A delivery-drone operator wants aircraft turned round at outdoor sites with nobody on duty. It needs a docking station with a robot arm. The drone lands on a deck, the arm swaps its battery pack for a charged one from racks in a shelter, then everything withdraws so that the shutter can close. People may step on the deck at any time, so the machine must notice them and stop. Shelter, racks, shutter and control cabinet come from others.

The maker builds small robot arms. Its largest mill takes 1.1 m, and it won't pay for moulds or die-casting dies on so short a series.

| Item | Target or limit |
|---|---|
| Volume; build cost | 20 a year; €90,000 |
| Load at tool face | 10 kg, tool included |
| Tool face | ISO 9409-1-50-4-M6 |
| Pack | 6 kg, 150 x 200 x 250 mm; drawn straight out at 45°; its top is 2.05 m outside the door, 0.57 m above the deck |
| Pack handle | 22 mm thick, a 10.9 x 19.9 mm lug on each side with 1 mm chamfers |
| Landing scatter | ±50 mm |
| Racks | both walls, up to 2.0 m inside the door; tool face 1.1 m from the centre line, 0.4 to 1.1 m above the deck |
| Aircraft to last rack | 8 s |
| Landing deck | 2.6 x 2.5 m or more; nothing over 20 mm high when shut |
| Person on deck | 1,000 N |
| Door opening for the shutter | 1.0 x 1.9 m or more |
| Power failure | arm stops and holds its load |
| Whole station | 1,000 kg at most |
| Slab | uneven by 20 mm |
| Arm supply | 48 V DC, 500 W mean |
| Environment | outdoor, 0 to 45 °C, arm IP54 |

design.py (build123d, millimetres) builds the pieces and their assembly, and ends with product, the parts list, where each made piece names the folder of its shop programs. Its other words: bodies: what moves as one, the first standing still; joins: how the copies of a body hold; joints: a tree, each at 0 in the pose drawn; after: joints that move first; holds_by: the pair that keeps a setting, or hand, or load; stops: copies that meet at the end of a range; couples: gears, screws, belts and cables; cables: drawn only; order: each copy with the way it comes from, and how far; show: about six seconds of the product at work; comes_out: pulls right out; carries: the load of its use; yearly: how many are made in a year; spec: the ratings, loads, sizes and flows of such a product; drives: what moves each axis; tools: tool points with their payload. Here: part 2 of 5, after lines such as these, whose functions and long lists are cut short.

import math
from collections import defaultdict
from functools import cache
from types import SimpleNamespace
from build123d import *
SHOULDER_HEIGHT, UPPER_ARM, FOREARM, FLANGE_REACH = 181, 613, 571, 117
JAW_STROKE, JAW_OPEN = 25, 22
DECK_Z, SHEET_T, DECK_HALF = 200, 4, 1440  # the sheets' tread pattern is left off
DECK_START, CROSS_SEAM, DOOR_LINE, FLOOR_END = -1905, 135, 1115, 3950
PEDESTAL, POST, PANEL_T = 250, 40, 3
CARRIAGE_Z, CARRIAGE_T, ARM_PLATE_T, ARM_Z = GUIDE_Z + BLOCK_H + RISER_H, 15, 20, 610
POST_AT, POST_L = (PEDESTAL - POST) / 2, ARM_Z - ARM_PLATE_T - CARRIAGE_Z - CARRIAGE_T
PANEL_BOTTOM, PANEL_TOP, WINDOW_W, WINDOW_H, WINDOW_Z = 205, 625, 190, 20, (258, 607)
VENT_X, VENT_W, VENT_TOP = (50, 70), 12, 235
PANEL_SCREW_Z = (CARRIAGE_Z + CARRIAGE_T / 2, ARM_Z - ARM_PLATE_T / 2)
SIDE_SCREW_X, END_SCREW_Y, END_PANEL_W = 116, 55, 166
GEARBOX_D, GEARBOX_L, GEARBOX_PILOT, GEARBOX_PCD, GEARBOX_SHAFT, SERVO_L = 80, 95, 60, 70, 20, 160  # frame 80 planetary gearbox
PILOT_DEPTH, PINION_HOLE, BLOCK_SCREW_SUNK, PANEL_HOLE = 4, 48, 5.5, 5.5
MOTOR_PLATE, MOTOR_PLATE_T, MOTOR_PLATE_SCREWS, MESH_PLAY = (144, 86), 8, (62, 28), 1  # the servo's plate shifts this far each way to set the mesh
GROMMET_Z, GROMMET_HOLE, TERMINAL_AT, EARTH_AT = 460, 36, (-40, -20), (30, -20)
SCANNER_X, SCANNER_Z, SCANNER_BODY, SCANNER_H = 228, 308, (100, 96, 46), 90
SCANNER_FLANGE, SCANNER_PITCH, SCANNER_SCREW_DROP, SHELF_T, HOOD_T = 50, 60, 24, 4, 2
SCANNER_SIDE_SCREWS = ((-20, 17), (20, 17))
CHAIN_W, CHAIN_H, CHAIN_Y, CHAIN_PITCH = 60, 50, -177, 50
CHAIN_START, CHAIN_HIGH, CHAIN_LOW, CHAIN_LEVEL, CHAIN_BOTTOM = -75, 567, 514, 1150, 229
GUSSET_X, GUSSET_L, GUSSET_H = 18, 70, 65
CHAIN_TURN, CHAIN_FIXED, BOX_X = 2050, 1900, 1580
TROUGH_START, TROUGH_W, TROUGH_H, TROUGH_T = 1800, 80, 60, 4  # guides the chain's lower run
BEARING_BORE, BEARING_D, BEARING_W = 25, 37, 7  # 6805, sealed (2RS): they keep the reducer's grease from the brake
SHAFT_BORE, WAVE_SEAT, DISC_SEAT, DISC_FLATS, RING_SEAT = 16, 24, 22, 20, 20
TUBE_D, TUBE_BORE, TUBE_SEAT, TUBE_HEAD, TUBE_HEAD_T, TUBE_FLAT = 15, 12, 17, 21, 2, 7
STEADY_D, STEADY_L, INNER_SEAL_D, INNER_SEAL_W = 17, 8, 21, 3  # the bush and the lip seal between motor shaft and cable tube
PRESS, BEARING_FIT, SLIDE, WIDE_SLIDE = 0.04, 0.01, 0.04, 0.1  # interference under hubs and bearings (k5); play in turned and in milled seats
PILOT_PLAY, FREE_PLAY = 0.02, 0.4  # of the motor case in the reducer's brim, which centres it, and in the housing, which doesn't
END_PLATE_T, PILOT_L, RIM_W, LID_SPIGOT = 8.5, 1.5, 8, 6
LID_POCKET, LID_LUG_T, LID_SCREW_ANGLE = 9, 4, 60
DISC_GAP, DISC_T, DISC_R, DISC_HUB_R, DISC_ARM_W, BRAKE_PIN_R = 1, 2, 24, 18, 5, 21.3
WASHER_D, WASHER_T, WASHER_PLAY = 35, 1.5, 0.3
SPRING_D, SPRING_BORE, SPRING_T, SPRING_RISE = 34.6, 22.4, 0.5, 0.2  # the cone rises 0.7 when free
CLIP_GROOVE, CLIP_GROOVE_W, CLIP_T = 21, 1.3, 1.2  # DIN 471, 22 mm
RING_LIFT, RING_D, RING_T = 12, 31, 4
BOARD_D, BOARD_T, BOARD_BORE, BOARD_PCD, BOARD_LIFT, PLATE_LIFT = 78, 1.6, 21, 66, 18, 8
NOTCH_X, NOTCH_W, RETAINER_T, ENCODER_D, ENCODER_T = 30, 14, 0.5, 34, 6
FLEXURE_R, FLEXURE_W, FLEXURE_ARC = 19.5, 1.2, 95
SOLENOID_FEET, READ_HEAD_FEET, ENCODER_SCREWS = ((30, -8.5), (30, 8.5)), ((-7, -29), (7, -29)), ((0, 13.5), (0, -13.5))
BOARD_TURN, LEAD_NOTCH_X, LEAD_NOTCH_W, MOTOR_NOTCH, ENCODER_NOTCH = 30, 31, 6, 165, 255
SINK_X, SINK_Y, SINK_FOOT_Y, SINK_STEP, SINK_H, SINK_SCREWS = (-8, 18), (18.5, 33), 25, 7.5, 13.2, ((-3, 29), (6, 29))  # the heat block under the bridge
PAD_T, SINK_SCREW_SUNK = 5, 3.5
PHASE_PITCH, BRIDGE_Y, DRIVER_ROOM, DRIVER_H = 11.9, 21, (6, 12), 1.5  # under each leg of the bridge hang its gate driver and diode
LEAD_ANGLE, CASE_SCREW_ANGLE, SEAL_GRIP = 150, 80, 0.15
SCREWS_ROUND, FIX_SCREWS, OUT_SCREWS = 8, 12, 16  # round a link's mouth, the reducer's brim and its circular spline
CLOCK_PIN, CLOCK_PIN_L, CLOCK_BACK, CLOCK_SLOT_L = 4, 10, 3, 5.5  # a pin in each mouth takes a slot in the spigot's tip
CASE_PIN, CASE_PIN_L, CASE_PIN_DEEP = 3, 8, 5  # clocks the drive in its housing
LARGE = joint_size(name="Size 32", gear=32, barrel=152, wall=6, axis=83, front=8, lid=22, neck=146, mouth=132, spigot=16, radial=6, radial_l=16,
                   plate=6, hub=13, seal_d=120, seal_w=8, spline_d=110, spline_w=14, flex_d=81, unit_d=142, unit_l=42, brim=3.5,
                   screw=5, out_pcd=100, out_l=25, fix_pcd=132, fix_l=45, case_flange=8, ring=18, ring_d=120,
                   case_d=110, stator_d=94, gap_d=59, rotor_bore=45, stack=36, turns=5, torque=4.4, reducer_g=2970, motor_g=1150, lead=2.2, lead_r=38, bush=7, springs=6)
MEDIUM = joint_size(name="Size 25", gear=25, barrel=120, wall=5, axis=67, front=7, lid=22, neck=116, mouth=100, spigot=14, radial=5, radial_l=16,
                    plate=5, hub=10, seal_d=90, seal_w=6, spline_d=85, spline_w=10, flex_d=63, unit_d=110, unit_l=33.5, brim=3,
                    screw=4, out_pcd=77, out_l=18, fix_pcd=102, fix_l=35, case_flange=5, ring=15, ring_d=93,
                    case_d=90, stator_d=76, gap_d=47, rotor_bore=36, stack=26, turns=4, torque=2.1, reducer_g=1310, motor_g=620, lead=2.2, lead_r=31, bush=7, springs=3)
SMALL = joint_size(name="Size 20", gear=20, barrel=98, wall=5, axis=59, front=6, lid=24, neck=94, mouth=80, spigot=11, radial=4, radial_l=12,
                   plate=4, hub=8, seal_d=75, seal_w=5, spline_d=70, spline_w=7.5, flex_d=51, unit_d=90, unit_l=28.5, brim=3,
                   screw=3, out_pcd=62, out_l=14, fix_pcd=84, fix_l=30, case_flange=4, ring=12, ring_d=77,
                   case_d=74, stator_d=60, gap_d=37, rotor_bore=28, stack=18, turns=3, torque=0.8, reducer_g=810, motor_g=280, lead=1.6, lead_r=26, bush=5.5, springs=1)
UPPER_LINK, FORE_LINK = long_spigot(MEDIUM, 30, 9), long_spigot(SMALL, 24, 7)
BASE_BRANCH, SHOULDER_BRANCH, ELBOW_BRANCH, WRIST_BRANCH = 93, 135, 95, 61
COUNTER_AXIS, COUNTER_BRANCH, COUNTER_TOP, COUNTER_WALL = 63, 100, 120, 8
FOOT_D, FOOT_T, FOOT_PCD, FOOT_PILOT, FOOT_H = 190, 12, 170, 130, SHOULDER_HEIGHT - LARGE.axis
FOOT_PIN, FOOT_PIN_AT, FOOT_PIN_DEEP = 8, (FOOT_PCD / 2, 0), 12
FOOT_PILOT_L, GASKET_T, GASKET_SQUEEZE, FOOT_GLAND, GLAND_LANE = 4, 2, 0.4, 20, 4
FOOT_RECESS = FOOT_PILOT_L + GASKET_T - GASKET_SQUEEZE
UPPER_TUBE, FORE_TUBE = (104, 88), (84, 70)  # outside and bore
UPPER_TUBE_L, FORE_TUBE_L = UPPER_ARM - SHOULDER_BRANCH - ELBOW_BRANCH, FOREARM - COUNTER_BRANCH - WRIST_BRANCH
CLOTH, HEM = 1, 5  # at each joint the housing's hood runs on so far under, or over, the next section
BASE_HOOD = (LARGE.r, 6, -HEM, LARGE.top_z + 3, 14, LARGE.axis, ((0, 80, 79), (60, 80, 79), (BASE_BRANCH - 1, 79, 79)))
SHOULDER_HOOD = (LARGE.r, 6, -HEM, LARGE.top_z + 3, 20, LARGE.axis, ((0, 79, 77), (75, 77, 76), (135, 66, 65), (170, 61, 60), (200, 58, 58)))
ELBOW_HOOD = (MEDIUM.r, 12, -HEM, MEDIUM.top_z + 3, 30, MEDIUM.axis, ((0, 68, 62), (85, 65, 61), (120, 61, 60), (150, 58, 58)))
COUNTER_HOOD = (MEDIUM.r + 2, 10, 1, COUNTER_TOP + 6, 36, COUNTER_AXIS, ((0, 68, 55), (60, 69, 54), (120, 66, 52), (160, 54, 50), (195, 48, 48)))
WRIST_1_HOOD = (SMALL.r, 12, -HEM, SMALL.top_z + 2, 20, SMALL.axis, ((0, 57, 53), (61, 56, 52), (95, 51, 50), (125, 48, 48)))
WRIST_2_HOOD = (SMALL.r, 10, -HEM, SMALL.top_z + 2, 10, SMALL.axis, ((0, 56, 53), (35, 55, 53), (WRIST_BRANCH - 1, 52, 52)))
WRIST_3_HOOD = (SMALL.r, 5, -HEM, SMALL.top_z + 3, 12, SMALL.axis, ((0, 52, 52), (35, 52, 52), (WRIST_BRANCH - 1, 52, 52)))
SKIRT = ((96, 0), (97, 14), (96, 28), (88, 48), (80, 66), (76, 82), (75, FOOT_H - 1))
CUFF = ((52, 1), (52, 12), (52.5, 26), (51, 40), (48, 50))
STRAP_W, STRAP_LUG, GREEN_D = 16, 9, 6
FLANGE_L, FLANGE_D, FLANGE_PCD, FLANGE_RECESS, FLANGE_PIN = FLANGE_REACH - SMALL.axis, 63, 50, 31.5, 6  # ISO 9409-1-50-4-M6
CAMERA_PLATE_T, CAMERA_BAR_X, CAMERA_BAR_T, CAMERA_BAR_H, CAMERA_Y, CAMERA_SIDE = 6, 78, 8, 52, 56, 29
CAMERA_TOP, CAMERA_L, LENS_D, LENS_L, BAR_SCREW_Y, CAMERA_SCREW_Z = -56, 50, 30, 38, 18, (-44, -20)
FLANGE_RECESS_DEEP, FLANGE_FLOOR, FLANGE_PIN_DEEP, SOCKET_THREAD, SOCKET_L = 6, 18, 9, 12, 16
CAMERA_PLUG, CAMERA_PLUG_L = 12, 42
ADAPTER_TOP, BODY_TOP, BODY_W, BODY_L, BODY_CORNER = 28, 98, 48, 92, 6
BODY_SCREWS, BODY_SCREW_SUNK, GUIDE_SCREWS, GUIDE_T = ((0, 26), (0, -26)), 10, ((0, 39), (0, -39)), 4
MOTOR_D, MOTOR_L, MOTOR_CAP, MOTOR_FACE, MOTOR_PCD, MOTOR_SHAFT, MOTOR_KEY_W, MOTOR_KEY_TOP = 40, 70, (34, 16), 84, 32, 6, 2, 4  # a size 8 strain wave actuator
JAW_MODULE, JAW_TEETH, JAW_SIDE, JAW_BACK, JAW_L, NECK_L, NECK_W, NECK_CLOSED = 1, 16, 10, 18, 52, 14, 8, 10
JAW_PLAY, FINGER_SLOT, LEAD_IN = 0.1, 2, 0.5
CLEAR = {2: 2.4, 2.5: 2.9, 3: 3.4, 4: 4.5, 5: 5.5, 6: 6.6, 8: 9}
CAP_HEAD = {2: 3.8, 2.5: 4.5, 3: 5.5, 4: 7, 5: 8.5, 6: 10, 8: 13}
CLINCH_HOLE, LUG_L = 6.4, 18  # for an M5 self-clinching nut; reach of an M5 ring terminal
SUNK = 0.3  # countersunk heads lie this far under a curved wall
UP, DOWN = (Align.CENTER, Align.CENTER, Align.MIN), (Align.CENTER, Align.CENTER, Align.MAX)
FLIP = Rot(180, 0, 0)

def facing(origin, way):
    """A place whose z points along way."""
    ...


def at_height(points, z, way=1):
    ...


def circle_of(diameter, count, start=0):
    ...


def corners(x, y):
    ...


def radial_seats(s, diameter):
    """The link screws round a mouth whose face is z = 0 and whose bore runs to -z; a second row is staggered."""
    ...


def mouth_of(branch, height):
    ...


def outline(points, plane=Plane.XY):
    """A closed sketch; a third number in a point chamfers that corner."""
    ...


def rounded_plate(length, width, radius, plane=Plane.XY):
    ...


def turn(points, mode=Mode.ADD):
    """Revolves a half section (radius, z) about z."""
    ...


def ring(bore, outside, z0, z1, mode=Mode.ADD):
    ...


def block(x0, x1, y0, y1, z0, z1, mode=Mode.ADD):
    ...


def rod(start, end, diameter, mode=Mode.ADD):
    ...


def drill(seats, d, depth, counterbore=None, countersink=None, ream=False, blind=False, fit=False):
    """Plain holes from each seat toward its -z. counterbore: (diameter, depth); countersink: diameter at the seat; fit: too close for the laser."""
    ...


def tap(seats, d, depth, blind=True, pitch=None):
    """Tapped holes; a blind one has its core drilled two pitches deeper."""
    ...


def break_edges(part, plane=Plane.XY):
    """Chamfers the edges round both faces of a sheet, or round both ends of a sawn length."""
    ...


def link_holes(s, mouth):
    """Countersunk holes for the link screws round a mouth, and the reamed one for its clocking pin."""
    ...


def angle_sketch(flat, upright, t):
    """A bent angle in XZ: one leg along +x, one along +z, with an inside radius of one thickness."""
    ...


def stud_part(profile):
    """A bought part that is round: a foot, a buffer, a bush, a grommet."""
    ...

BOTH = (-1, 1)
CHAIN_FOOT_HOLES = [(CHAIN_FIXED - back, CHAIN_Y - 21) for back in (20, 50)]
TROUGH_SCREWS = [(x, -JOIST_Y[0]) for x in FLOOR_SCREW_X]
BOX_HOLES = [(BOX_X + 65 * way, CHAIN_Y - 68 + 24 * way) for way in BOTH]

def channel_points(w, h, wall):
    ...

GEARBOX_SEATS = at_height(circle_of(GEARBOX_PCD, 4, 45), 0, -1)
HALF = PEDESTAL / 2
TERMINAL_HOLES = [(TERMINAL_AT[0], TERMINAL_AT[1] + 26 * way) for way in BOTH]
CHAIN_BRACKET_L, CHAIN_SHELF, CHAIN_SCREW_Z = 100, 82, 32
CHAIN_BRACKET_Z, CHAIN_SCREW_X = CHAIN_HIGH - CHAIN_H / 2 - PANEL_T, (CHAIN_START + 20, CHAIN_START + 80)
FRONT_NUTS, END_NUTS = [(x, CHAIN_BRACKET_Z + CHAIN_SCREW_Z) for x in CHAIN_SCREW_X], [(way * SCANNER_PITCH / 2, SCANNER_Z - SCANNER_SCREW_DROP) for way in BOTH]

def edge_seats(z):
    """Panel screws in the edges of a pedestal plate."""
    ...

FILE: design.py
def make_motor_plate():
    """Servo, plate and pinion lift out as one, from above."""
    with BuildPart() as part:
        extrude(rounded_plate(*MOTOR_PLATE, 4), MOTOR_PLATE_T)
        turn([(0, 0), (PINION_HOLE / 2, 0), (PINION_HOLE / 2, MOTOR_PLATE_T - PILOT_DEPTH), (GEARBOX_PILOT / 2, MOTOR_PLATE_T - PILOT_DEPTH), (GEARBOX_PILOT / 2, MOTOR_PLATE_T), (0, MOTOR_PLATE_T)], Mode.SUBTRACT)
        drill(GEARBOX_SEATS, CLEAR[6], MOTOR_PLATE_T, countersink=2.24 * 6 + 2 * SUNK)
        drill(at_height(corners(*MOTOR_PLATE_SCREWS), MOTOR_PLATE_T), 6 + 2 * MESH_PLAY, MOTOR_PLATE_T)
    return part.part


def make_arm_plate():
    with BuildPart() as part:
        extrude(rounded_plate(PEDESTAL, PEDESTAL, 2), ARM_PLATE_T)
        turn([(0, ARM_PLATE_T - FOOT_RECESS), (FOOT_PILOT / 2, ARM_PLATE_T - FOOT_RECESS), (FOOT_PILOT / 2, ARM_PLATE_T - 0.5), (FOOT_PILOT / 2 + 0.5, ARM_PLATE_T), (0, ARM_PLATE_T)], Mode.SUBTRACT)
        tap(at_height([(0, 0)], ARM_PLATE_T - FOOT_RECESS), FOOT_GLAND, ARM_PLATE_T - FOOT_RECESS, blind=False, pitch=1.5)
        tap(at_height(circle_of(FOOT_PCD, 4, 45), ARM_PLATE_T), 8, ARM_PLATE_T, blind=False)
        drill(at_height(corners(POST_AT, POST_AT), ARM_PLATE_T), 8.2, ARM_PLATE_T)
        drill(at_height([FOOT_PIN_AT], ARM_PLATE_T), FOOT_PIN, FOOT_PIN_DEEP, ream=True, blind=True)
        tap(edge_seats(ARM_PLATE_T / 2), 4, 9)
    return part.part


def quartered(points):
    return [(x * c - y * s, x * s + y * c) for c, s in ((1, 0), (0, 1), (-1, 0), (0, -1)) for x, y in points]


POST_SECTION = quartered([(POST / 2, -POST / 2), (POST / 2, -4), (POST / 2 - 3, -4), (POST / 2 - 3, -7), (POST / 2 - 8, -7), (POST / 2 - 8, 7), (POST / 2 - 3, 7), (POST / 2 - 3, 4), (POST / 2, 4)])
POST_CORE = quartered([(8, -8), (8, -1.5), (4.2, -1.5), (4.2, 1.5), (8, 1.5)])


def make_pedestal_post():
    """Slotted aluminium profile; four ribs in its core centre it on the tie rod."""
    with BuildPart() as part:
        extrude(outline(POST_SECTION), POST_L, dir=(0, 0, 1))
        extrude(outline(POST_CORE), POST_L, dir=(0, 0, 1), mode=Mode.SUBTRACT)
    return part.part


def side_panel(part):
    """Drawn flat: y is the height above the ground."""
    extrude(rounded_plate(PEDESTAL + 2 * PANEL_T, PANEL_TOP - PANEL_BOTTOM, 4, Plane(origin=(0, (PANEL_TOP + PANEL_BOTTOM) / 2, 0))), PANEL_T)
    for z in WINDOW_Z:
        extrude(rounded_plate(WINDOW_W, WINDOW_H, 3, Plane(origin=(0, z, 0))), PANEL_T, mode=Mode.SUBTRACT)
    for x in (way * x for x in VENT_X for way in BOTH):
        block(x - VENT_W / 2, x + VENT_W / 2, PANEL_BOTTOM, VENT_TOP, 0, PANEL_T, Mode.SUBTRACT)
    break_edges(part)
    drill(at_height([(way * SIDE_SCREW_X, z) for way in BOTH for z in PANEL_SCREW_Z], PANEL_T), PANEL_HOLE, PANEL_T)


def make_back_panel():
    with BuildPart() as part:
        side_panel(part)
    return part.part


def make_front_panel():
    with BuildPart() as part:
        side_panel(part)
        drill(at_height(FRONT_NUTS, PANEL_T), CLINCH_HOLE, PANEL_T, fit=True)
    return part.part


def make_end_panel():
    with BuildPart() as part:
        extrude(rounded_plate(END_PANEL_W, ARM_Z - CARRIAGE_Z, 4, Plane(origin=(0, (ARM_Z + CARRIAGE_Z) / 2, 0))), PANEL_T)
        break_edges(part)
        drill(at_height([(way * END_SCREW_Y, z) for way in BOTH for z in PANEL_SCREW_Z], PANEL_T), PANEL_HOLE, PANEL_T)
        drill(at_height([(0, GROMMET_Z)], PANEL_T), GROMMET_HOLE, PANEL_T)
        drill(at_height(END_NUTS, PANEL_T), CLINCH_HOLE, PANEL_T, fit=True)
    return part.part


SCANNER_SHELF = (SCANNER_X + SCANNER_BODY[0] / 2 - HALF - PANEL_T, SCANNER_FLANGE, SHELF_T, SCANNER_BODY[1])
SCANNER_COVER = (SCANNER_BODY[0] + 6, SCANNER_H - 10, HOOD_T, SCANNER_BODY[1] + 4)
CHAIN_ANGLE = (CHAIN_SHELF, CHAIN_H - 2, PANEL_T, CHAIN_BRACKET_L)
SCANNER_SEATS = at_height([(0, way * SCANNER_PITCH / 2) for way in BOTH], 0, -1)
SCANNER_HOOD_SEATS = [facing((-SCANNER_BODY[0] / 2, way * SCANNER_PITCH / 2, 30), (-1, 0, 0)) for way in BOTH]
SCANNER_SIDE_SEATS = [facing((x, way * SCANNER_BODY[1] / 2, z), (0, way, 0)) for x, z in SCANNER_SIDE_SCREWS for way in BOTH]


def bent_angle(flat, upright, t, width):
    extrude(angle_sketch(flat, upright, t), width / 2, both=True)


def make_scanner_bracket():
    with BuildPart() as part:
        bent_angle(*SCANNER_SHELF)
        drill(at_height([(SCANNER_X - HALF - PANEL_T, way * SCANNER_PITCH / 2) for way in BOTH], SHELF_T), CLEAR[5], SHELF_T)
        drill([facing((SHELF_T, way * SCANNER_PITCH / 2, SCANNER_SCREW_DROP), (1, 0, 0)) for way in BOTH], CLEAR[5], SHELF_T)
    return part.part


def make_scanner_hood():
    with BuildPart() as part:
        bent_angle(*SCANNER_COVER)
        drill([facing((HOOD_T, way * SCANNER_PITCH / 2, SCANNER_H + 4 - 30), (1, 0, 0)) for way in BOTH], CLEAR[5], HOOD_T)
        drill([facing((HOOD_T, 0, SCANNER_H + 4 - 30), (1, 0, 0))], 16, HOOD_T)
    return part.part


def make_chain_bracket():
    with BuildPart() as part:
        bent_angle(*CHAIN_ANGLE)
        across = [x - CHAIN_START - CHAIN_BRACKET_L / 2 for x in CHAIN_SCREW_X]
        drill(at_height([(-CHAIN_Y - HALF - PANEL_T, y) for y in across], PANEL_T), CLEAR[5], PANEL_T)
        drill([facing((PANEL_T, y, CHAIN_SCREW_Z), (1, 0, 0)) for y in across], CLEAR[5], PANEL_T)
    return part.part


def make_chain_gusset():
    """Welded under the chain's bracket; its edge x = 0 bears on the front panel."""
    with BuildPart() as part:
        extrude(outline([(0, -2 * PANEL_T), (2 * PANEL_T, 0), (GUSSET_L, 0), (GUSSET_L, -5), (5, -GUSSET_H), (0, -GUSSET_H)]), PANEL_T, dir=(0, 0, 1))
    return part.part


def safety_scanner():
    with BuildPart() as part:
        extrude(rounded_plate(*SCANNER_BODY[:2], 10), SCANNER_BODY[2])
        turn([(0, SCANNER_BODY[2]), (34, SCANNER_BODY[2]), (42, SCANNER_H - 6), (42, SCANNER_H, 2), (0, SCANNER_H)])
        rod((0, 0, 30), (-SCANNER_BODY[0] / 2 - 12, 0, 30), 14)
        drill(SCANNER_SEATS + SCANNER_HOOD_SEATS, 5, 9)
        drill(SCANNER_SIDE_SEATS, 5, 11)
    return part.part


def chain_line():
    """The chain's middle line, link by link: x, z and the heading in degrees."""
    radius = (CHAIN_LOW - CHAIN_BOTTOM) / 2
    sag_from = CHAIN_START + CHAIN_BRACKET_L
    height = lambda x: CHAIN_LOW + (CHAIN_HIGH - CHAIN_LOW) * (1 + math.cos(math.pi * min(max((x - sag_from) / (CHAIN_LEVEL - sag_from), 0), 1) ** 0.8)) / 2
    upper = [(x, height(x), 0) for x in range(CHAIN_START, CHAIN_TURN - CHAIN_PITCH // 2, CHAIN_PITCH)]
    bend = [(CHAIN_TURN + radius * math.sin(math.radians(a)), CHAIN_LOW - radius + radius * math.cos(math.radians(a)), -a) for a in range(0, 181, 20)]
    return upper + bend + [(x, CHAIN_BOTTOM, -180) for x in range(CHAIN_TURN - CHAIN_PITCH, CHAIN_FIXED - 1, -CHAIN_PITCH)]


CHAIN_SEATS = at_height([(x, CHAIN_Y) for x in CHAIN_SCREW_X], CHAIN_HIGH - CHAIN_H / 2, -1)
CHAIN_SIDE_SEATS = [facing((CHAIN_START + 12, CHAIN_Y - CHAIN_W / 2, CHAIN_HIGH + 2 + 11 * way), (0, -1, 0)) for way in BOTH]


def energy_chain():
    """Fast to the pedestal at one end and to the floor at the other."""
    def spot(link, along, out):
        x, z, a = link[0], link[1], math.radians(link[2])
        return (x + along * math.cos(a) - out * math.sin(a), z + along * math.sin(a) + out * math.cos(a))

    links, half = chain_line(), CHAIN_H / 2
    notched = lambda out, width, depth: [spot(links[0], 0, out), *[spot(link, along, out - math.copysign(d, out)) for link in links[1:-1] for along, d in ((-width, 0), (0, depth), (width, 0))], spot(links[-1], 0, out)]
    with BuildPart() as part:
        extrude(outline(notched(half, 1.5, 2) + notched(-half, 6, 5)[::-1], Plane.XZ.offset(-CHAIN_Y)), CHAIN_W / 2, both=True)
        extrude(outline([spot(link, 0, half - 6) for link in links] + [spot(link, 0, 10 - half) for link in links[::-1]], Plane.XZ.offset(-CHAIN_Y)), CHAIN_W / 2 - 7, both=True, mode=Mode.SUBTRACT)
        drill(CHAIN_SEATS, 5, 8)
        drill(CHAIN_SIDE_SEATS, 5, 7)
    return part.part


def chain_fixed_link():
    """Its cheeks take the last link between them."""
    floor = DECK_Z + TROUGH_T
    with BuildPart() as part:
        block(CHAIN_FIXED - 65, CHAIN_FIXED, CHAIN_Y - CHAIN_W / 2, CHAIN_Y + CHAIN_W / 2, floor, floor + 4)
        for way in BOTH:
            block(CHAIN_FIXED - 65, CHAIN_FIXED + 30, CHAIN_Y + way * CHAIN_W / 2, CHAIN_Y + way * (CHAIN_W / 2 + 3), floor, floor + CHAIN_H)
        drill(at_height(CHAIN_FOOT_HOLES, floor + 4), CLEAR[5], 4)
    return part.part


def make_chain_trough():
    with BuildPart() as part:
        extrude(outline(channel_points(TROUGH_W, TROUGH_H, TROUGH_T), Plane(origin=(TROUGH_START, CHAIN_Y, 0), x_dir=(0, 1, 0), z_dir=(1, 0, 0))), FLOOR_END - TROUGH_START, dir=(1, 0, 0))
        break_edges(part, Plane.YZ)
        drill(at_height(TROUGH_SCREWS, TROUGH_T), CLEAR[6], TROUGH_T, countersink=13.5)
        drill(at_height(CHAIN_FOOT_HOLES, TROUGH_T), 7, TROUGH_T)
    return part.part


def connector_box():
    with BuildPart() as part:
        block(BOX_X - 75, BOX_X + 75, CHAIN_Y - 100, CHAIN_Y + 28, DECK_Z, DECK_Z + 4)
        block(BOX_X - 55, BOX_X + 55, CHAIN_Y - 100, CHAIN_Y + 28, DECK_Z, DECK_Z + 70)
        for y in (-30, -70):
            rod((BOX_X, CHAIN_Y + y, DECK_Z + 45), (BOX_X - 70, CHAIN_Y + y, DECK_Z + 45), 26)
        drill(at_height(BOX_HOLES, DECK_Z + 4), CLEAR[5], 4)
    return part.part


def terminal_block():
    with BuildPart() as part:
        Box(30, 64, 4, align=UP)
        Box(30, 40, 26, align=UP)
        drill(at_height([(0, y - TERMINAL_AT[1]) for _, y in TERMINAL_HOLES], 4), CLEAR[4], 4)
    return part.part


# ================================================================ arm castings
CAST_STOCK = 2
LID_HOLES = lambda s: circle_of(s.barrel - RIM_W, 3, LID_SCREW_ANGLE)
FIX_HOLES = lambda s: circle_of(s.fix_pcd, FIX_SCREWS, 15)
OUT_HOLES = lambda s: circle_of(s.out_pcd, OUT_SCREWS)
LEAD_HOLE = lambda s: circle_of(2 * s.lead_r, 1, LEAD_ANGLE)[0]
CASE_HOLES = lambda s: circle_of(s.case_pcd, 3, CASE_SCREW_ANGLE)
CASE_PIN_AT = lambda s: (-s.fix_pcd / 2, 0)
AS_BOARD = Rot(0, 0, BOARD_TURN)
BOARD_HOLES, BOARD_HOLES_FLAT = circle_of(BOARD_PCD, 3, 60), circle_of(BOARD_PCD, 3, 60 - BOARD_TURN)


def branch_profile(root, link, length, reach):
    """Radius along a branch, as (radius, x): it eases from the root's diameter to the neck that takes the next link."""
    if root == link.neck:
        return [(root / 2, 0), (root / 2, length)]
    return [(root / 2, 0), (root / 2, reach), (link.neck / 2, length - link.spigot - 4), (link.neck / 2, length)]


def branch(profile, height, mode=Mode.ADD):
    """A body of revolution about the branch's axis."""
    half = [(0, profile[0][1]), *profile, (0, profile[-1][1])]
    revolve(outline([(x, height + r) for r, x in half], Plane.XZ), Axis((0, 0, height), (1, 0, 0)), mode=mode)


def mouth_profile(link, length):
    return [(link.mouth / 2, length - link.spigot - 0.5), (link.mouth / 2, length - 0.5), (link.mouth / 2 + 0.5, length)]


def branch_room(s, root, link, length):
    """The cored room in a branch; it opens into the barrel behind the reducer's seat."""
    bore = link.mouth / 2 - CAST_STOCK
    with BuildPart() as part:
        branch([(bore, 0), (bore, length)] if root == link.neck else [(root / 2 - 7, 0), (root / 2 - 7, 0.8 * s.r), (bore, length - link.spigot - 4), (bore, length)], s.axis)
        ring(0, s.barrel, 0, s.seat_z + s.ring, Mode.SUBTRACT)
    return part.part


def barrel_room(s, stock=0):
    """Half section of the room in a barrel: reducer seat, screw ring, motor room, lid rim."""
    seat, inner, rim, behind = s.unit_d / 2 - stock, s.r - s.wall, s.r - RIM_W - stock, s.seat_z + s.ring
    lead = 0 if stock else 0.5
    front = [(seat + lead, s.front), (seat, s.front + lead)] if lead else [(seat, s.front)]
    rear = [(rim, s.rim_z - lead), (rim + lead, s.rim_z)] if lead else [(rim, s.rim_z)]
    return [(0, s.front), *front, (seat, s.seat_z - stock, *([2] if stock else [])), (s.ring_d / 2, s.seat_z - stock), (s.ring_d / 2, behind + 1), (inner, behind + 5, 2),
            (inner, s.rim_z - 15, 1.5), (s.r - RIM_W, s.rim_z - 12), *([(rim, s.rim_z - 12 + stock)] if stock else []), *rear, (0, s.rim_z)]


def housing(s, link, length):
    with BuildPart() as part:
        ring(0, s.barrel, s.front, s.rim_z)
        branch(branch_profile(s.neck, link, length, 0.8 * s.r), s.axis)
        turn(barrel_room(s), Mode.SUBTRACT)
        add(branch_room(s, s.neck, link, length), mode=Mode.SUBTRACT)
        branch(mouth_profile(link, length), s.axis, Mode.SUBTRACT)
        tap(at_height(FIX_HOLES(s), s.seat_z, -1), s.screw, s.fix_l - (s.seat_z - s.ring_z) + 1.5)
        drill(at_height([CASE_PIN_AT(s)], s.seat_z, -1), CASE_PIN, CASE_PIN_DEEP, ream=True, blind=True)
        tap(at_height(LID_HOLES(s), s.rim_z), 3, 7.5)
        link_holes(link, mouth_of(length, s.axis))
    return part.part


def make_base_housing():
    return housing(LARGE, LARGE, BASE_BRANCH)


def make_shoulder_housing():
    return housing(LARGE, UPPER_LINK, SHOULDER_BRANCH)


def make_elbow_housing():
    return housing(MEDIUM, UPPER_LINK, ELBOW_BRANCH)


def make_wrist_housing():
    return housing(SMALL, SMALL, WRIST_BRANCH)


def dome_sketch(radius, z0, top, corner, slope=0):
    with BuildSketch(Plane.XZ) as sketch:
        Polygon((0, z0), (radius, z0), (radius, top - slope * radius), (0, top), align=None)
        fillet(sketch.vertices().sort_by_distance((radius, top, 0))[0], corner)
    return sketch.sketch


def counterpart_body(inset):
    """The counterpart's outside (inset 0) or its cored room."""
    barrel, neck = (MEDIUM.mouth / 2 - CAST_STOCK, SMALL.mouth / 2 - CAST_STOCK) if inset else (MEDIUM.neck / 2, SMALL.neck / 2)
    with BuildPart() as part:
        revolve(dome_sketch(barrel, 0, COUNTER_TOP - inset, 10 - inset / 2, 0.06), Axis.Z)
        branch([(neck, 0), (neck, COUNTER_BRANCH)], COUNTER_AXIS)
    return part.part


def make_elbow_counterpart():
    with BuildPart() as part:
        add(counterpart_body(0))
        add(counterpart_body(COUNTER_WALL), mode=Mode.SUBTRACT)
        turn([(0, 0), *[(r, -x) for r, x in mouth_profile(MEDIUM, 0)[::-1]], (0, MEDIUM.spigot + 0.5)], Mode.SUBTRACT)
        branch(mouth_profile(FORE_LINK, COUNTER_BRANCH), COUNTER_AXIS, Mode.SUBTRACT)
        link_holes(MEDIUM, FLIP)
        link_holes(FORE_LINK, mouth_of(COUNTER_BRANCH, COUNTER_AXIS))
    return part.part


# ================================================================ turned pieces of the arm
def make_arm_foot():
    pilot, neck, mouth = (FOOT_PILOT - WIDE_SLIDE) / 2, LARGE.neck / 2, LARGE.mouth / 2
    with BuildPart() as part:
        turn([(pilot - 5, -FOOT_PILOT_L), (pilot, -FOOT_PILOT_L, 0.5), (pilot, 0), (FOOT_D / 2, 0, 0.5), (FOOT_D / 2, FOOT_T, 1), (neck, FOOT_T, 3), (neck, FOOT_H), (mouth, FOOT_H, 0.5),
              (mouth, FOOT_T + 12), (pilot - 5, FOOT_T)])
        drill(at_height(circle_of(FOOT_PCD, 4, 45), FOOT_T), CLEAR[8], FOOT_T)
        drill(at_height([FOOT_PIN_AT], FOOT_T), FOOT_PIN + 0.1, FOOT_T)
        link_holes(LARGE, Pos(0, 0, FOOT_H))
    return part.part


def spigot_holes(s, wall, mouth=Pos()):
    tap([mouth * seat for seat in radial_seats(s, s.mouth)], s.radial, wall + 0.5, blind=False)


def link_tube(root, tip, size, length):
    """Both clocking slots are cut in one setting, and end round."""
    outer, inner, spigot = size[0] / 2, size[1] / 2, root.spigot_r
    with BuildPart() as part:
        turn([(inner, -root.spigot), (spigot, -root.spigot, 0.5), (spigot, 0), (outer, 0), (outer, length), (spigot, length), (spigot, length + tip.spigot, 0.5), (inner, length + tip.spigot)])
        for s, end in ((root, Pos()), (tip, Pos(0, 0, length) * FLIP)):
            spigot_holes(s, spigot - inner, end)
            with BuildSketch(Plane(end * mouth_of(-spigot, -s.spigot))):
                SlotOverall(2 * CLOCK_SLOT_L, CLOCK_PIN + SLIDE)
            extrude(amount=spigot - inner + 1, mode=Mode.SUBTRACT)
    return part.part


def make_upper_arm_tube():
    return link_tube(UPPER_LINK, UPPER_LINK, UPPER_TUBE, UPPER_TUBE_L)


def make_forearm_tube():
    return link_tube(FORE_LINK, SMALL, FORE_TUBE, FORE_TUBE_L)


def cup_r(s):
    return (s.out_pcd + CAP_HEAD[s.screw]) / 2 + 1.25


def output_flange(s):
    cup, spigot, bore, slot = cup_r(s), s.spigot_r, TUBE_SEAT / 2, (CLOCK_PIN + SLIDE) / 2
    with BuildPart() as part:
        turn([(bore, 0, 0.5), (cup, 0), (cup, -s.spigot), (spigot, -s.spigot, 0.5), (spigot, 0), (s.neck / 2, 0), (s.neck / 2, s.plate), (s.seal_d / 2, s.plate),
              (s.seal_d / 2, s.hub + 3, 0.5), (s.spline_d / 2, s.hub + 3, 0.5), (s.spline_d / 2, s.hub), (bore, s.hub, 0.5)])
        block(-spigot, 1 - cup, -slot, slot, -s.spigot, CLOCK_SLOT_L - s.spigot, Mode.SUBTRACT)
        drill(at_height(OUT_HOLES(s), 0, -1), CLEAR[s.screw], s.hub)
        spigot_holes(s, spigot - cup)
    return part.part


def motor_case(s):
    """The pilot on its face centres the motor shaft, and with it the wave generator, in the reducer."""
    flange, pilot, bore, floor = (s.unit_d - FREE_PLAY) / 2, s.brim_r - PILOT_PLAY / 2, s.stator_d / 2, s.bearing_z + BEARING_W
    with BuildPart() as part:
        turn([(BEARING_D / 2 - 2, s.case_z - PILOT_L), (pilot, s.case_z - PILOT_L, 0.3), (pilot, s.case_z), (flange, s.case_z), (flange, s.seat_z, 0.5), (s.case_d / 2, s.seat_z),
              (s.case_d / 2, s.plate_z + PILOT_L, 0.5), (bore, s.plate_z + PILOT_L, 0.5), (bore, s.stack_z), (bore - 1, s.stack_z), (bore - 1, floor), (BEARING_D / 2, floor, 0.5),
              (BEARING_D / 2, s.bearing_z), (BEARING_D / 2 - 2, s.bearing_z)])
        drill(at_height(FIX_HOLES(s), s.case_z, -1), CLEAR[s.screw], s.case_flange)
        drill(at_height([CASE_PIN_AT(s)], s.case_z, -1), CASE_PIN + FREE_PLAY, s.case_flange)
        tap(at_height(CASE_HOLES(s), s.plate_z + PILOT_L), 3, 7)
    return part.part


def end_plate(s):
    """The rear bearing has 0.15 mm of end float."""
    pilot, floor = (s.stator_d - SLIDE) / 2, s.plate_z + BEARING_W + 0.15
    with BuildPart() as part:
        turn([(BEARING_D / 2, s.plate_z, 0.5), (pilot, s.plate_z, 0.4), (pilot, s.plate_z + PILOT_L), (s.case_d / 2, s.plate_z + PILOT_L), (s.case_d / 2, s.rear_z, 0.5),
              (BEARING_D / 2 - 2, s.rear_z), (BEARING_D / 2 - 2, floor), (BEARING_D / 2, floor)])
        drill(at_height(CASE_HOLES(s), s.rear_z), CLEAR[3], END_PLATE_T - PILOT_L)
        tap(at_height(BOARD_HOLES, s.rear_z) + [AS_BOARD * seat for seat in at_height(SINK_SCREWS, s.rear_z)], 3, END_PLATE_T, blind=False)
        tap([AS_BOARD * seat for seat in at_height(SOLENOID_FEET, s.rear_z)] + at_height(READ_HEAD_FEET, s.rear_z), 2.5, 5)
        drill(at_height([LEAD_HOLE(s)], s.rear_z), s.bush, END_PLATE_T)
    return part.part


def shaft_section(s):
    """Half section of a motor shaft, with the seat of the inner seal in front and that of the steady bush behind."""
    wave, seat, rotor, disc, track, bore = (WAVE_SEAT + PRESS) / 2, (BEARING_BORE + BEARING_FIT) / 2, (s.rotor_bore - SLIDE) / 2, (DISC_SEAT - SLIDE) / 2, (RING_SEAT - SLIDE) / 2, SHAFT_BORE / 2
    front, wave_end, shoulder, end = s.hub + 1, s.hub + s.spline_w - 0.5, s.bearing_z + BEARING_W, s.shaft_end
    free, stop = BEARING_BORE / 2 - 0.1, s.stack_z + s.stack
    collar = [(14, shoulder), (14, s.stack_z), (rotor, s.stack_z, 0.5)] if rotor > 14 else [(rotor, shoulder, 0.3)]
    return [(bore, front + INNER_SEAL_W), (INNER_SEAL_D / 2, front + INNER_SEAL_W), (INNER_SEAL_D / 2, front, 0.3), (wave, front, 0.5), (wave, wave_end), (free, wave_end), (free, s.bearing_z - 1),
            (seat, s.bearing_z), (seat, shoulder), *collar, (rotor, stop), (rotor + 1.5, stop), (rotor + 1.5, s.plate_z - 1), (14, s.plate_z - 1), (14, s.plate_z), (seat, s.plate_z), (seat, s.clutch_z, 0.3),
            (disc, s.clutch_z), (disc, s.track_z, 0.3), (track, s.track_z), (track, end, 0.4), (STEADY_D / 2, end, 0.3), (STEADY_D / 2, end - STEADY_L), (bore, end - STEADY_L)]


def motor_shaft(s):
    with BuildPart() as part:
        turn(shaft_section(s))
        ring(CLIP_GROOVE, BEARING_BORE, s.clip_z + CLIP_T - CLIP_GROOVE_W, s.clip_z + CLIP_T, Mode.SUBTRACT)
        for way in BOTH:
            block(-DISC_SEAT, DISC_SEAT, way * DISC_FLATS / 2, way * DISC_SEAT, s.clutch_z, s.shaft_end, Mode.SUBTRACT)
    return part.part


def tube_section(s):
    head, seat, shank, bore = TUBE_HEAD / 2, (TUBE_SEAT + PRESS) / 2, (TUBE_D - SLIDE) / 2, TUBE_BORE / 2
    return [(bore, -TUBE_HEAD_T), (head, -TUBE_HEAD_T, 0.5), (head, 0), (seat, 0), (seat, s.hub, 0.5), (shank, s.hub), (shank, s.retainer_z, 0.5), (bore, s.retainer_z)]


def cable_tube(s):
    """Pressed into the output flange up to its head; the flat at its far end drives the absolute encoder."""
    with BuildPart() as part:
        turn(tube_section(s))
        block(TUBE_FLAT, TUBE_D, -TUBE_D, TUBE_D, s.retainer_z - ENCODER_T, s.retainer_z, Mode.SUBTRACT)
    return part.part


def lid_ring(s):
    """Bore and cord of the lid's O-ring."""
    return s.barrel - 2 * RIM_W - 3, 2

def lid(s):
    """Each screw lies in a pocket that is open to the rim over its whole width, and so drains."""
    spigot, groove, inner, middle = s.r - RIM_W - 0.2, lid_ring(s)[0] / 2 - 0.1, s.r - RIM_W - 3.4, s.rim_z - LID_SPIGOT / 2
    with BuildPart() as part:
        revolve(dome_sketch(s.r, s.rim_z, s.top_z, 0.6 * s.lid), Axis.Z)
        turn([(0, s.rim_z - LID_SPIGOT), (spigot, s.rim_z - LID_SPIGOT, 0.5), (spigot, middle - 1.4), (groove, middle - 1.4), (groove, middle + 1.4), (spigot, middle + 1.4), (spigot, s.rim_z), (0, s.rim_z)])
        revolve(dome_sketch(inner, s.rim_z - LID_SPIGOT, s.top_z - 2.5, 3), Axis.Z, mode=Mode.SUBTRACT)
        with BuildSketch(Plane.XY.offset(s.rim_z + LID_LUG_T)):
            with PolarLocations(s.r, 3, LID_SCREW_ANGLE):
                SlotCenterToCenter(RIM_W, LID_POCKET)
        extrude(amount=s.lid, mode=Mode.SUBTRACT)
        drill(at_height(LID_HOLES(s), s.rim_z + LID_LUG_T), CLEAR[3], LID_LUG_T)
    return part.part


def make_size_32_output_flange():
    return output_flange(LARGE)


def make_size_25_output_flange():
    return output_flange(MEDIUM)


def make_size_20_output_flange():
    return output_flange(SMALL)


def make_size_32_motor_case():
    return motor_case(LARGE)


def make_size_25_motor_case():
    return motor_case(MEDIUM)


def make_size_20_motor_case():
    return motor_case(SMALL)


def make_size_32_end_plate():
    return end_plate(LARGE)


def make_size_25_end_plate():
    return end_plate(MEDIUM)


def make_size_20_end_plate():
    return end_plate(SMALL)


def make_size_32_motor_shaft():
    return motor_shaft(LARGE)


def make_size_25_motor_shaft():
    return motor_shaft(MEDIUM)


def make_size_20_motor_shaft():
    return motor_shaft(SMALL)


def make_size_32_cable_tube():
    return cable_tube(LARGE)


def make_size_25_cable_tube():
    return cable_tube(MEDIUM)


def make_size_20_cable_tube():
    return cable_tube(SMALL)


def make_size_32_lid():
    return lid(LARGE)


def make_size_25_lid():
    return lid(MEDIUM)


def make_size_20_lid():
    return lid(SMALL)


def make_brake_disc():
    """The star runs on the shaft between the friction washers; the solenoid's pin falls between its arms."""
    with BuildPart() as part:
        with BuildSketch() as star:
            Circle(DISC_HUB_R)
            for angle in (0, 90):
                RectangleRounded(2 * DISC_R, DISC_ARM_W, 1, rotation=angle)
            fillet([v for v in star.vertices() if math.hypot(v.X, v.Y) < DISC_HUB_R + 0.1], 1)
            Circle(DISC_SEAT / 2, mode=Mode.SUBTRACT)
        extrude(amount=DISC_T)
    return part.part


def make_friction_washer():
    """Keyed to the shaft's two flats."""
    with BuildSketch() as bore:
        Circle((DISC_SEAT + WASHER_PLAY) / 2)
        Rectangle(WASHER_D, DISC_FLATS + WASHER_PLAY, mode=Mode.INTERSECT)
    with BuildPart() as part:
        Cylinder(WASHER_D / 2, WASHER_T, align=UP)
        extrude(bore.sketch, WASHER_T, mode=Mode.SUBTRACT)
    return part.part


def make_heat_block():
    """Stands on the end plate, reaches over the brake's star, and takes the heat of the board's bridge through a gap pad."""
    with BuildPart() as part:
        block(*SINK_X, *SINK_Y, 0, SINK_H)
        block(*SINK_X, 0, SINK_FOOT_Y, 0, SINK_STEP, Mode.SUBTRACT)
        drill(at_height(SINK_SCREWS, SINK_H), CLEAR[3], SINK_H, counterbore=(6, SINK_SCREW_SUNK))
    return part.part


def make_retaining_plate():
    """Holds the absolute encoder against turning; its three thin arms bend, and let it follow the cable tube."""
    leg = BOARD_PCD / 2 - FLEXURE_R + FLEXURE_W / 2
    with BuildPart() as part:
        with BuildSketch():
            Circle(ENCODER_D / 2)
            for angle in (60, 180, 300):
                with BuildLine(mode=Mode.PRIVATE) as arm:
                    CenterArc((0, 0), FLEXURE_R, angle - FLEXURE_ARC, FLEXURE_ARC)
                SlotArc(arm.edge(), FLEXURE_W)
                with PolarLocations(FLEXURE_R - 1, 1, angle - FLEXURE_ARC):
                    Rectangle(5, 4)
                with PolarLocations(BOARD_PCD / 2 - leg / 2, 1, angle):
                    RectangleRounded(leg + 1, 4, 1)
                with PolarLocations(BOARD_PCD / 2, 1, angle):
                    Circle(3.5)
            Circle(TUBE_D / 2 + 2, mode=Mode.SUBTRACT)
        extrude(amount=RETAINER_T)
        drill(at_height(BOARD_HOLES, RETAINER_T), CLEAR[3], RETAINER_T)
        drill(at_height(ENCODER_SCREWS, RETAINER_T), CLEAR[2], RETAINER_T)
    return part.part


def make_driver_board():
    """The leads come up through its notches to the sockets on top."""
    with BuildPart() as part:
        with BuildSketch():
            Circle(BOARD_D / 2)
            Circle(BOARD_BORE / 2, mode=Mode.SUBTRACT)
            for angle, floor, width in ((0, NOTCH_X, NOTCH_W), (MOTOR_NOTCH, LEAD_NOTCH_X, LEAD_NOTCH_W), (ENCODER_NOTCH, LEAD_NOTCH_X, LEAD_NOTCH_W)):
                with PolarLocations(floor + 10, 1, angle - BOARD_TURN):
                    RectangleRounded(20, width, 2, mode=Mode.SUBTRACT)
        extrude(amount=BOARD_T)
        drill(at_height(BOARD_HOLES_FLAT, BOARD_T), 3.2, BOARD_T)
    return part.part


# ================================================================ bought parts of a joint
def stator(s):
    outer, inner, z0, z1 = s.stator_d / 2, s.gap_d / 2 + 0.5, s.stack_z, s.stack_z + s.stack
    with BuildPart() as part:
        turn([(inner, z0), (inner + 1.5, z0), (inner + 1.5, z0 - s.turns, 1), (outer - 2, z0 - s.turns, 1), (outer - 2, z0), (outer - 0.02, z0, 0.3), (outer - 0.02, z1), (outer - 2, z1),
              (outer - 2, z1 + s.turns, 1), (inner + 1.5, z1 + s.turns, 1), (inner + 1.5, z1), (inner, z1)])
    return part.part


def race(s):
    """Radius and height of the crossed rollers' track, and half their diagonal."""
    return s.spline_d / 2 + 1, (s.ring_z + s.case_z - s.brim) / 2, s.screw - 1


def circular_spline(s):
    with BuildPart() as part:
        turn([(s.flex_d / 2 + 0.1, s.hub), (s.spline_d / 2 - 0.01, s.hub, 0.3), (s.spline_d / 2 - 0.01, s.hub + s.spline_w), (s.flex_d / 2 + 0.1, s.hub + s.spline_w)])
        drill(at_height(OUT_HOLES(s), s.hub, -1), s.screw, s.spline_w)
    return part.part


def bearing_inner_ring(s):
    r, z, roller = race(s)
    with BuildPart() as part:
        turn([(s.flex_d / 2 + 2, s.hub + s.spline_w), (r - 0.5, s.hub + s.spline_w), (r - 0.5, z - roller), (r - 0.5 + roller, z), (r - 0.5, z + roller), (r - 0.5, s.case_z - s.brim - 0.5), (s.flex_d / 2 + 2, s.case_z - s.brim - 0.5)])
    return part.part


def bearing_outer_ring(s):
    r, z, roller = race(s)
    with BuildPart() as part:
        turn([(r - 0.45, s.ring_z), (s.unit_r, s.ring_z), (s.unit_r, s.case_z - s.brim), (r - 0.45, s.case_z - s.brim), (r - 0.45, z + roller), (r - 0.45 + roller, z), (r - 0.45, z - roller)])
        drill(at_height(FIX_HOLES(s), s.ring_z, -1), CLEAR[s.screw], s.unit_l)
    return part.part


def flexspline(s):
    r, brim, face = s.flex_d / 2, s.brim_r, s.case_z - s.brim
    with BuildPart() as part:
        turn([(r - 0.8, s.hub + 0.5), (r, s.hub + 0.5), (r, face), (s.unit_r, face), (s.unit_r, s.case_z, 0.3), (brim, s.case_z), (brim, face + 0.8), (r - 0.8, face + 0.8)])
        drill(at_height(FIX_HOLES(s), s.case_z), CLEAR[s.screw], s.brim)
    return part.part


def wave_generator(s):
    with BuildPart() as part:
        ring(WAVE_SEAT, s.flex_d - 1.7, s.hub + 1, s.hub + s.spline_w - 0.5)
        chamfer(part.edges().filter_by(GeomType.CIRCLE), 0.2)
    return part.part


def lead_bush(s):
    r, bore = s.bush / 2, s.bush / 2 - 0.8
    return stud_part([(bore, -END_PLATE_T), (r + 0.1, -END_PLATE_T), (r + 0.1, 0), (r + 0.75, 0), (r + 0.75, 1), (bore, 1, 0.5)])


def lip_seal(s):
    """Drawn as sold: its case is tight in the housing, and its lip tight on the flange."""
    inner, outer = s.seal_d / 2 - 2 * SEAL_GRIP, s.unit_d / 2 + SEAL_GRIP
    with BuildPart() as part:
        turn([(inner + 1, s.front), (outer, s.front), (outer, s.front + s.seal_w), (outer - 1.5, s.front + s.seal_w), (outer - 1.5, s.front + 1.5), (inner + 2.5, s.front + 1.5),
              (inner + 2, s.front + s.seal_w - 1), (inner, s.front + s.seal_w - 1.5)])
    return part.part


def inner_seal():
    """Drawn as sold: its case is tight in the motor shaft, and its lip tight on the cable tube."""
    inner, outer = TUBE_D / 2 - SEAL_GRIP, INNER_SEAL_D / 2 + SEAL_GRIP / 2
    return stud_part([(inner, 0.5), (inner + 1, 0.3), (inner + 1.4, 2), (outer - 0.8, 2), (outer - 0.8, 0), (outer, 0), (outer, INNER_SEAL_W), (inner + 0.8, INNER_SEAL_W)])


def disc_spring():
    return stud_part([(SPRING_BORE / 2, SPRING_RISE), (SPRING_D / 2, -0.2), (SPRING_D / 2, SPRING_T - 0.2), (SPRING_BORE / 2, SPRING_T + SPRING_RISE)])


def circlip():
    with BuildPart() as part:
        with BuildSketch():
            with Locations((-0.6, 0)):
                Circle(CLIP_GROOVE / 2 + 2.2)
            with Locations((12.3, 3), (12.3, -3)):
                Circle(2.4)
                Circle(1, mode=Mode.SUBTRACT)
            Circle(CLIP_GROOVE / 2, mode=Mode.SUBTRACT)
            Rectangle(20, 1.6, align=(Align.MIN, Align.CENTER), mode=Mode.SUBTRACT)
        extrude(amount=CLIP_T)
    return part.part


def brake_solenoid():
    star = DISC_GAP + WASHER_T + DISC_T
    with BuildPart() as part:
        block(DISC_HUB_R + 0.3, 32.5, -5.5, 5.5, star + 1.5, BOARD_LIFT - 2.5)
        block(DISC_R + 1.5, 32.5, -5.5, 5.5, 0, star + 2)
        block(27, 32.5, -11, 11, 0, 2)
        rod((BRAKE_PIN_R, 0, star + 2), (BRAKE_PIN_R, 0, star + 0.5), 4)
        drill(at_height(SOLENOID_FEET, 2), CLEAR[2.5], 2)
    return part.part


def read_head():
    with BuildPart() as part:
        block(-10, 10, -32, -DISC_R - 2, 0, 2)
        block(-4, 4, -32, -DISC_R - 2, 0, BOARD_LIFT - 2.5)
        block(-4, 4, -32, -RING_D / 2 - 0.5, RING_LIFT, BOARD_LIFT - 2.5)
        drill(at_height(READ_HEAD_FEET, 2), CLEAR[2.5], 2)
    return part.part


def gap_pad():
    """The board squeezes it, and the gate drivers sink into it."""
    with BuildPart() as part:
        block(*SINK_X, *SINK_Y, SINK_H, SINK_H + PAD_T)
        with Locations(*at_height([(k * PHASE_PITCH, BRIDGE_Y) for k in (0, 1)], SINK_H + PAD_T)):
            Box(*DRIVER_ROOM, DRIVER_H, align=DOWN, mode=Mode.SUBTRACT)
    return part.part


def absolute_encoder():
    with BuildPart() as part:
        ring(TUBE_D + 3.1, ENCODER_D, -ENCODER_T, 0)
        drill(at_height(ENCODER_SCREWS, 0), 2, 4.5)
    return part.part


def encoder_hub():
    with BuildPart() as part:
        ring(TUBE_D, TUBE_D + 3, -ENCODER_T, -0.2)
        block(TUBE_FLAT + SLIDE, TUBE_D / 2 + 0.5, -3, 3, -ENCODER_T, -0.2)
    return part.part


def foot_gland():
    """Its thread points to -z; each of the three leads has a hole of its own in the rubber insert."""
    with BuildPart() as part:
        turn([(0, -9), (FOOT_GLAND / 2, -9, 0.5), (FOOT_GLAND / 2, 6), (12, 6), (12, 20), (9, 26), (0, 26)])
        with BuildSketch():
            RegularPolygon(12, 6, major_radius=False)
        extrude(amount=4)
        drill(at_height([(0, k * GLAND_LANE) for k in (-1, 0, 1)], 26), 3, 35)
    return part.part


# ================================================================ jacket
def hood_body(hood, inset, past=0):
    """The hood over one housing: its outside (inset 0) or the room in it, running past both cuffs."""
    radius, slack, hem, top, crown, height, rows = hood
    tight, loose = radius + CLOTH - inset, radius + slack - inset
    with BuildPart() as part:
        with BuildSketch(Plane.XZ):
            with BuildLine():
                Polyline((loose - crown + inset, top - inset), (0, top - inset), (0, hem - past), (tight, hem - past), (tight, 4))
                Spline((tight, 4), (loose - slack / 6, 0.25 * top), (loose, top - crown), tangents=((0, 1), (0, 1)))
                RadiusArc((loose, top - crown), (loose - crown + inset, top - inset), inset - crown)
            make_face()
        revolve(axis=Axis.Z)
        sections = []
        for x, wide, high in rows:
            with BuildSketch(Plane(origin=(x, 0, height), x_dir=(0, 1, 0), z_dir=(1, 0, 0)), mode=Mode.PRIVATE) as section:
                Ellipse(wide - inset, high - inset)
            sections.append(section.sketch)
        loft(sections)
        if past:
            extrude(sections[-1], past)
    return part.part


def hood_half(hood, side):
    with BuildPart() as part:
        add(hood_body(hood, 0))
        add(hood_body(hood, CLOTH, 5), mode=Mode.SUBTRACT)
        block(-400, 400, 0, 400, -400, 400, Mode.INTERSECT)
        if side < 0:
            mirror(about=Plane.XZ, mode=Mode.REPLACE)
    return part.part


def sleeve_rows(first, second, length):
    """Radius and z along the sleeve between two hoods: gathered at both ends, full in the middle."""
    r, end = first[-1][-1][1], length - second[-1][-1][0]
    start = first[-1][-1][0]
    return ((r, start), (r, start + 24), (r + 2, start + 48), (r + 1, (start + end) / 2), (r + 2, end - 48), (r, end - 24), (r, end))


UPPER_SLEEVE, FORE_SLEEVE = sleeve_rows(SHOULDER_HOOD, ELBOW_HOOD, UPPER_ARM), sleeve_rows(COUNTER_HOOD, WRIST_1_HOOD, FOREARM)


def sleeve_body(rows, inset, past=0):
    side = [(r - inset, z) for r, z in rows]
    with BuildPart() as part:
        with BuildSketch(Plane.XZ):
            with BuildLine():
                Spline(*side, tangents=((0, 1), (0, 1)))
                Polyline(side[-1], (0, side[-1][1]), (0, side[0][1]), side[0])
            make_face()
        revolve(axis=Axis.Z)
        if past:
            ring(0, 2 * side[0][0], side[0][1] - past, side[0][1])
            ring(0, 2 * side[-1][0], side[-1][1], side[-1][1] + past)
    return part.part


def sleeve_half(rows):
    with BuildPart() as part:
        add(sleeve_body(rows, 0))
        add(sleeve_body(rows, CLOTH, 5), mode=Mode.SUBTRACT)
        block(-400, 400, 0, 400, -700, 700, Mode.INTERSECT)
    return part.part


def make_base_hood_left():
    return hood_half(BASE_HOOD, 1)


def make_base_hood_right():
    return hood_half(BASE_HOOD, -1)


def make_shoulder_hood_left():
    return hood_half(SHOULDER_HOOD, 1)


def make_shoulder_hood_right():
    return hood_half(SHOULDER_HOOD, -1)


def make_elbow_hood_left():
    return hood_half(ELBOW_HOOD, 1)


def make_elbow_hood_right():
    return hood_half(ELBOW_HOOD, -1)


def make_counterpart_hood_left():
    return hood_half(COUNTER_HOOD, 1)


def make_counterpart_hood_right():
    return hood_half(COUNTER_HOOD, -1)


def make_wrist_1_hood_left():
    return hood_half(WRIST_1_HOOD, 1)


def make_wrist_1_hood_right():
    return hood_half(WRIST_1_HOOD, -1)


def make_wrist_2_hood_left():
    return hood_half(WRIST_2_HOOD, 1)


def make_wrist_2_hood_right():
    return hood_half(WRIST_2_HOOD, -1)


def make_wrist_3_hood_left():
    return hood_half(WRIST_3_HOOD, 1)


def make_wrist_3_hood_right():
    return hood_half(WRIST_3_HOOD, -1)


def make_foot_skirt():
    return sleeve_half(SKIRT)


def make_upper_arm_sleeve():
    return sleeve_half(UPPER_SLEEVE)


def make_forearm_sleeve():
    return sleeve_half(FORE_SLEEVE)


def make_flange_cuff():
    return sleeve_half(CUFF)


def cable_strap(radius):
    """A rubber strap round a sleeve, with a holder for the two camera cables on +x."""
    with BuildPart() as part:
        ring(2 * radius, 2 * radius + 3, -STRAP_W / 2, STRAP_W / 2)
        block(radius + 0.5, radius + STRAP_LUG + 6, -11, 11, -STRAP_W / 2, STRAP_W / 2)
        drill(at_height([(radius + STRAP_LUG, 4.5 * way) for way in BOTH], STRAP_W / 2), GREEN_D + 1.5, STRAP_W)
    return part.part


# ================================================================ tool
FLANGE_HOLES, FLANGE_PIN_AT = circle_of(FLANGE_PCD, 4, 45), (FLANGE_PCD / 2, 0)
JAW_Z, JAW_PITCH_X = BODY_TOP - JAW_SIDE, JAW_MODULE * JAW_TEETH / 2
NECK_X, NECK_TOP, NECK_AT = JAW_BACK - NECK_W / 2, BODY_TOP + GUIDE_T + 1 + FINGER_SLOT, NECK_CLOSED + JAW_OPEN
FINGER_SCREWS, FINGER_FOOT = [(NECK_X, 3.5 * way) for way in BOTH], 8
MOTOR_HOLES = [(0, way * MOTOR_PCD / 2) for way in BOTH]
SOCKET_SEAT = Pos(0, 0, -FLANGE_RECESS_DEEP)


def flange_section(bore):
    mouth, neck = SMALL.mouth / 2, SMALL.neck / 2
    return [(mouth, -FLANGE_L, 0.5), (neck, -FLANGE_L), (neck, -6, 2), (FLANGE_D / 2, -6), (FLANGE_D / 2, 0, 0.5), (FLANGE_RECESS / 2, 0, 0.5), (FLANGE_RECESS / 2, -FLANGE_RECESS_DEEP),
            (bore, -FLANGE_RECESS_DEEP), (bore, -FLANGE_FLOOR), (mouth, -FLANGE_FLOOR, 3)]


def tool_socket():
    return stud_part([(0, -SOCKET_L), (5, -SOCKET_L), (5, -10), (SOCKET_THREAD / 2, -10), (SOCKET_THREAD / 2, 0), (7.5, 0), (7.5, 2), (4, 2), (4, -5), (0, -5)])


def tool_plug():
    face = 2 - FLANGE_RECESS_DEEP
    return stud_part([(0, face - 5.5), (4, face - 5.5, 0.5), (4, face), (5, face), (5, MOTOR_FACE - MOTOR_L - 0.5, 0.5), (0, MOTOR_FACE - MOTOR_L - 0.5)])


def make_tool_flange():
    """Its face is z = 0. The socket is its only opening."""
    with BuildPart() as part:
        turn(flange_section(SOCKET_THREAD / 2))
        tap([SOCKET_SEAT], SOCKET_THREAD, FLANGE_FLOOR - FLANGE_RECESS_DEEP, blind=False, pitch=1)
        tap(at_height(FLANGE_HOLES, 0), 6, 12)
        drill(at_height([FLANGE_PIN_AT], 0), FLANGE_PIN, FLANGE_PIN_DEEP, ream=True, blind=True)
        link_holes(SMALL, Pos(0, 0, -FLANGE_L) * FLIP)
    return part.part


def make_camera_plate():
    with BuildPart() as part:
        with BuildSketch():
            Circle(40)
            with Locations(((CAMERA_BAR_X + CAMERA_BAR_T) / 2, 0)):
                RectangleRounded(CAMERA_BAR_X + CAMERA_BAR_T, 56, 3)
            Circle(FLANGE_RECESS / 2 + 0.25, mode=Mode.SUBTRACT)
        extrude(amount=CAMERA_PLATE_T)
        drill(at_height(FLANGE_HOLES, CAMERA_PLATE_T), CLEAR[6], CAMERA_PLATE_T)
        drill(at_height([FLANGE_PIN_AT], CAMERA_PLATE_T), FLANGE_PIN + 0.2, CAMERA_PLATE_T)
        drill(at_height([(CAMERA_BAR_X + CAMERA_BAR_T / 2 - 0.5, way * BAR_SCREW_Y) for way in BOTH], CAMERA_PLATE_T), CLEAR[4], CAMERA_PLATE_T)
    return part.part


def make_camera_bar():
    """Drawn flat: x across the pair of cameras, y along the tool's axis."""
    with BuildPart() as part:
        extrude(rounded_plate(2 * CAMERA_Y + CAMERA_SIDE, CAMERA_BAR_H, 4, Plane(origin=(0, -CAMERA_BAR_H / 2, 0))), CAMERA_BAR_T)
        extrude(rounded_plate(2 * CAMERA_Y - 40, CAMERA_BAR_H - 26, 5, Plane(origin=(0, -CAMERA_BAR_H / 2 - 4, 0))), CAMERA_BAR_T, mode=Mode.SUBTRACT)
        drill(at_height([(way * CAMERA_Y, z) for way in BOTH for z in CAMERA_SCREW_Z], CAMERA_BAR_T), CLEAR[3], CAMERA_BAR_T)
        tap([facing((way * BAR_SCREW_Y, 0, CAMERA_BAR_T / 2 - 0.5), (0, 1, 0)) for way in BOTH], 4, 11)
    return part.part


LENS_SEAT, C_MOUNT, C_MOUNT_PITCH = Pos(0, 0, CAMERA_TOP + CAMERA_L), 25.4, 0.794  # C-mount, 1"-32 UN
CAMERA_SEATS = [facing((-CAMERA_SIDE / 2, 0, z), (-1, 0, 0)) for z in CAMERA_SCREW_Z]


def camera():
    with BuildPart() as part:
        extrude(rounded_plate(CAMERA_SIDE, CAMERA_SIDE, 2, Plane.XY.offset(CAMERA_TOP)), CAMERA_L)
        ring(0, CAMERA_PLUG, CAMERA_TOP - 8, CAMERA_TOP)
        drill([LENS_SEAT], C_MOUNT, 6)
        drill(CAMERA_SEATS, 3, 5)
    return part.part
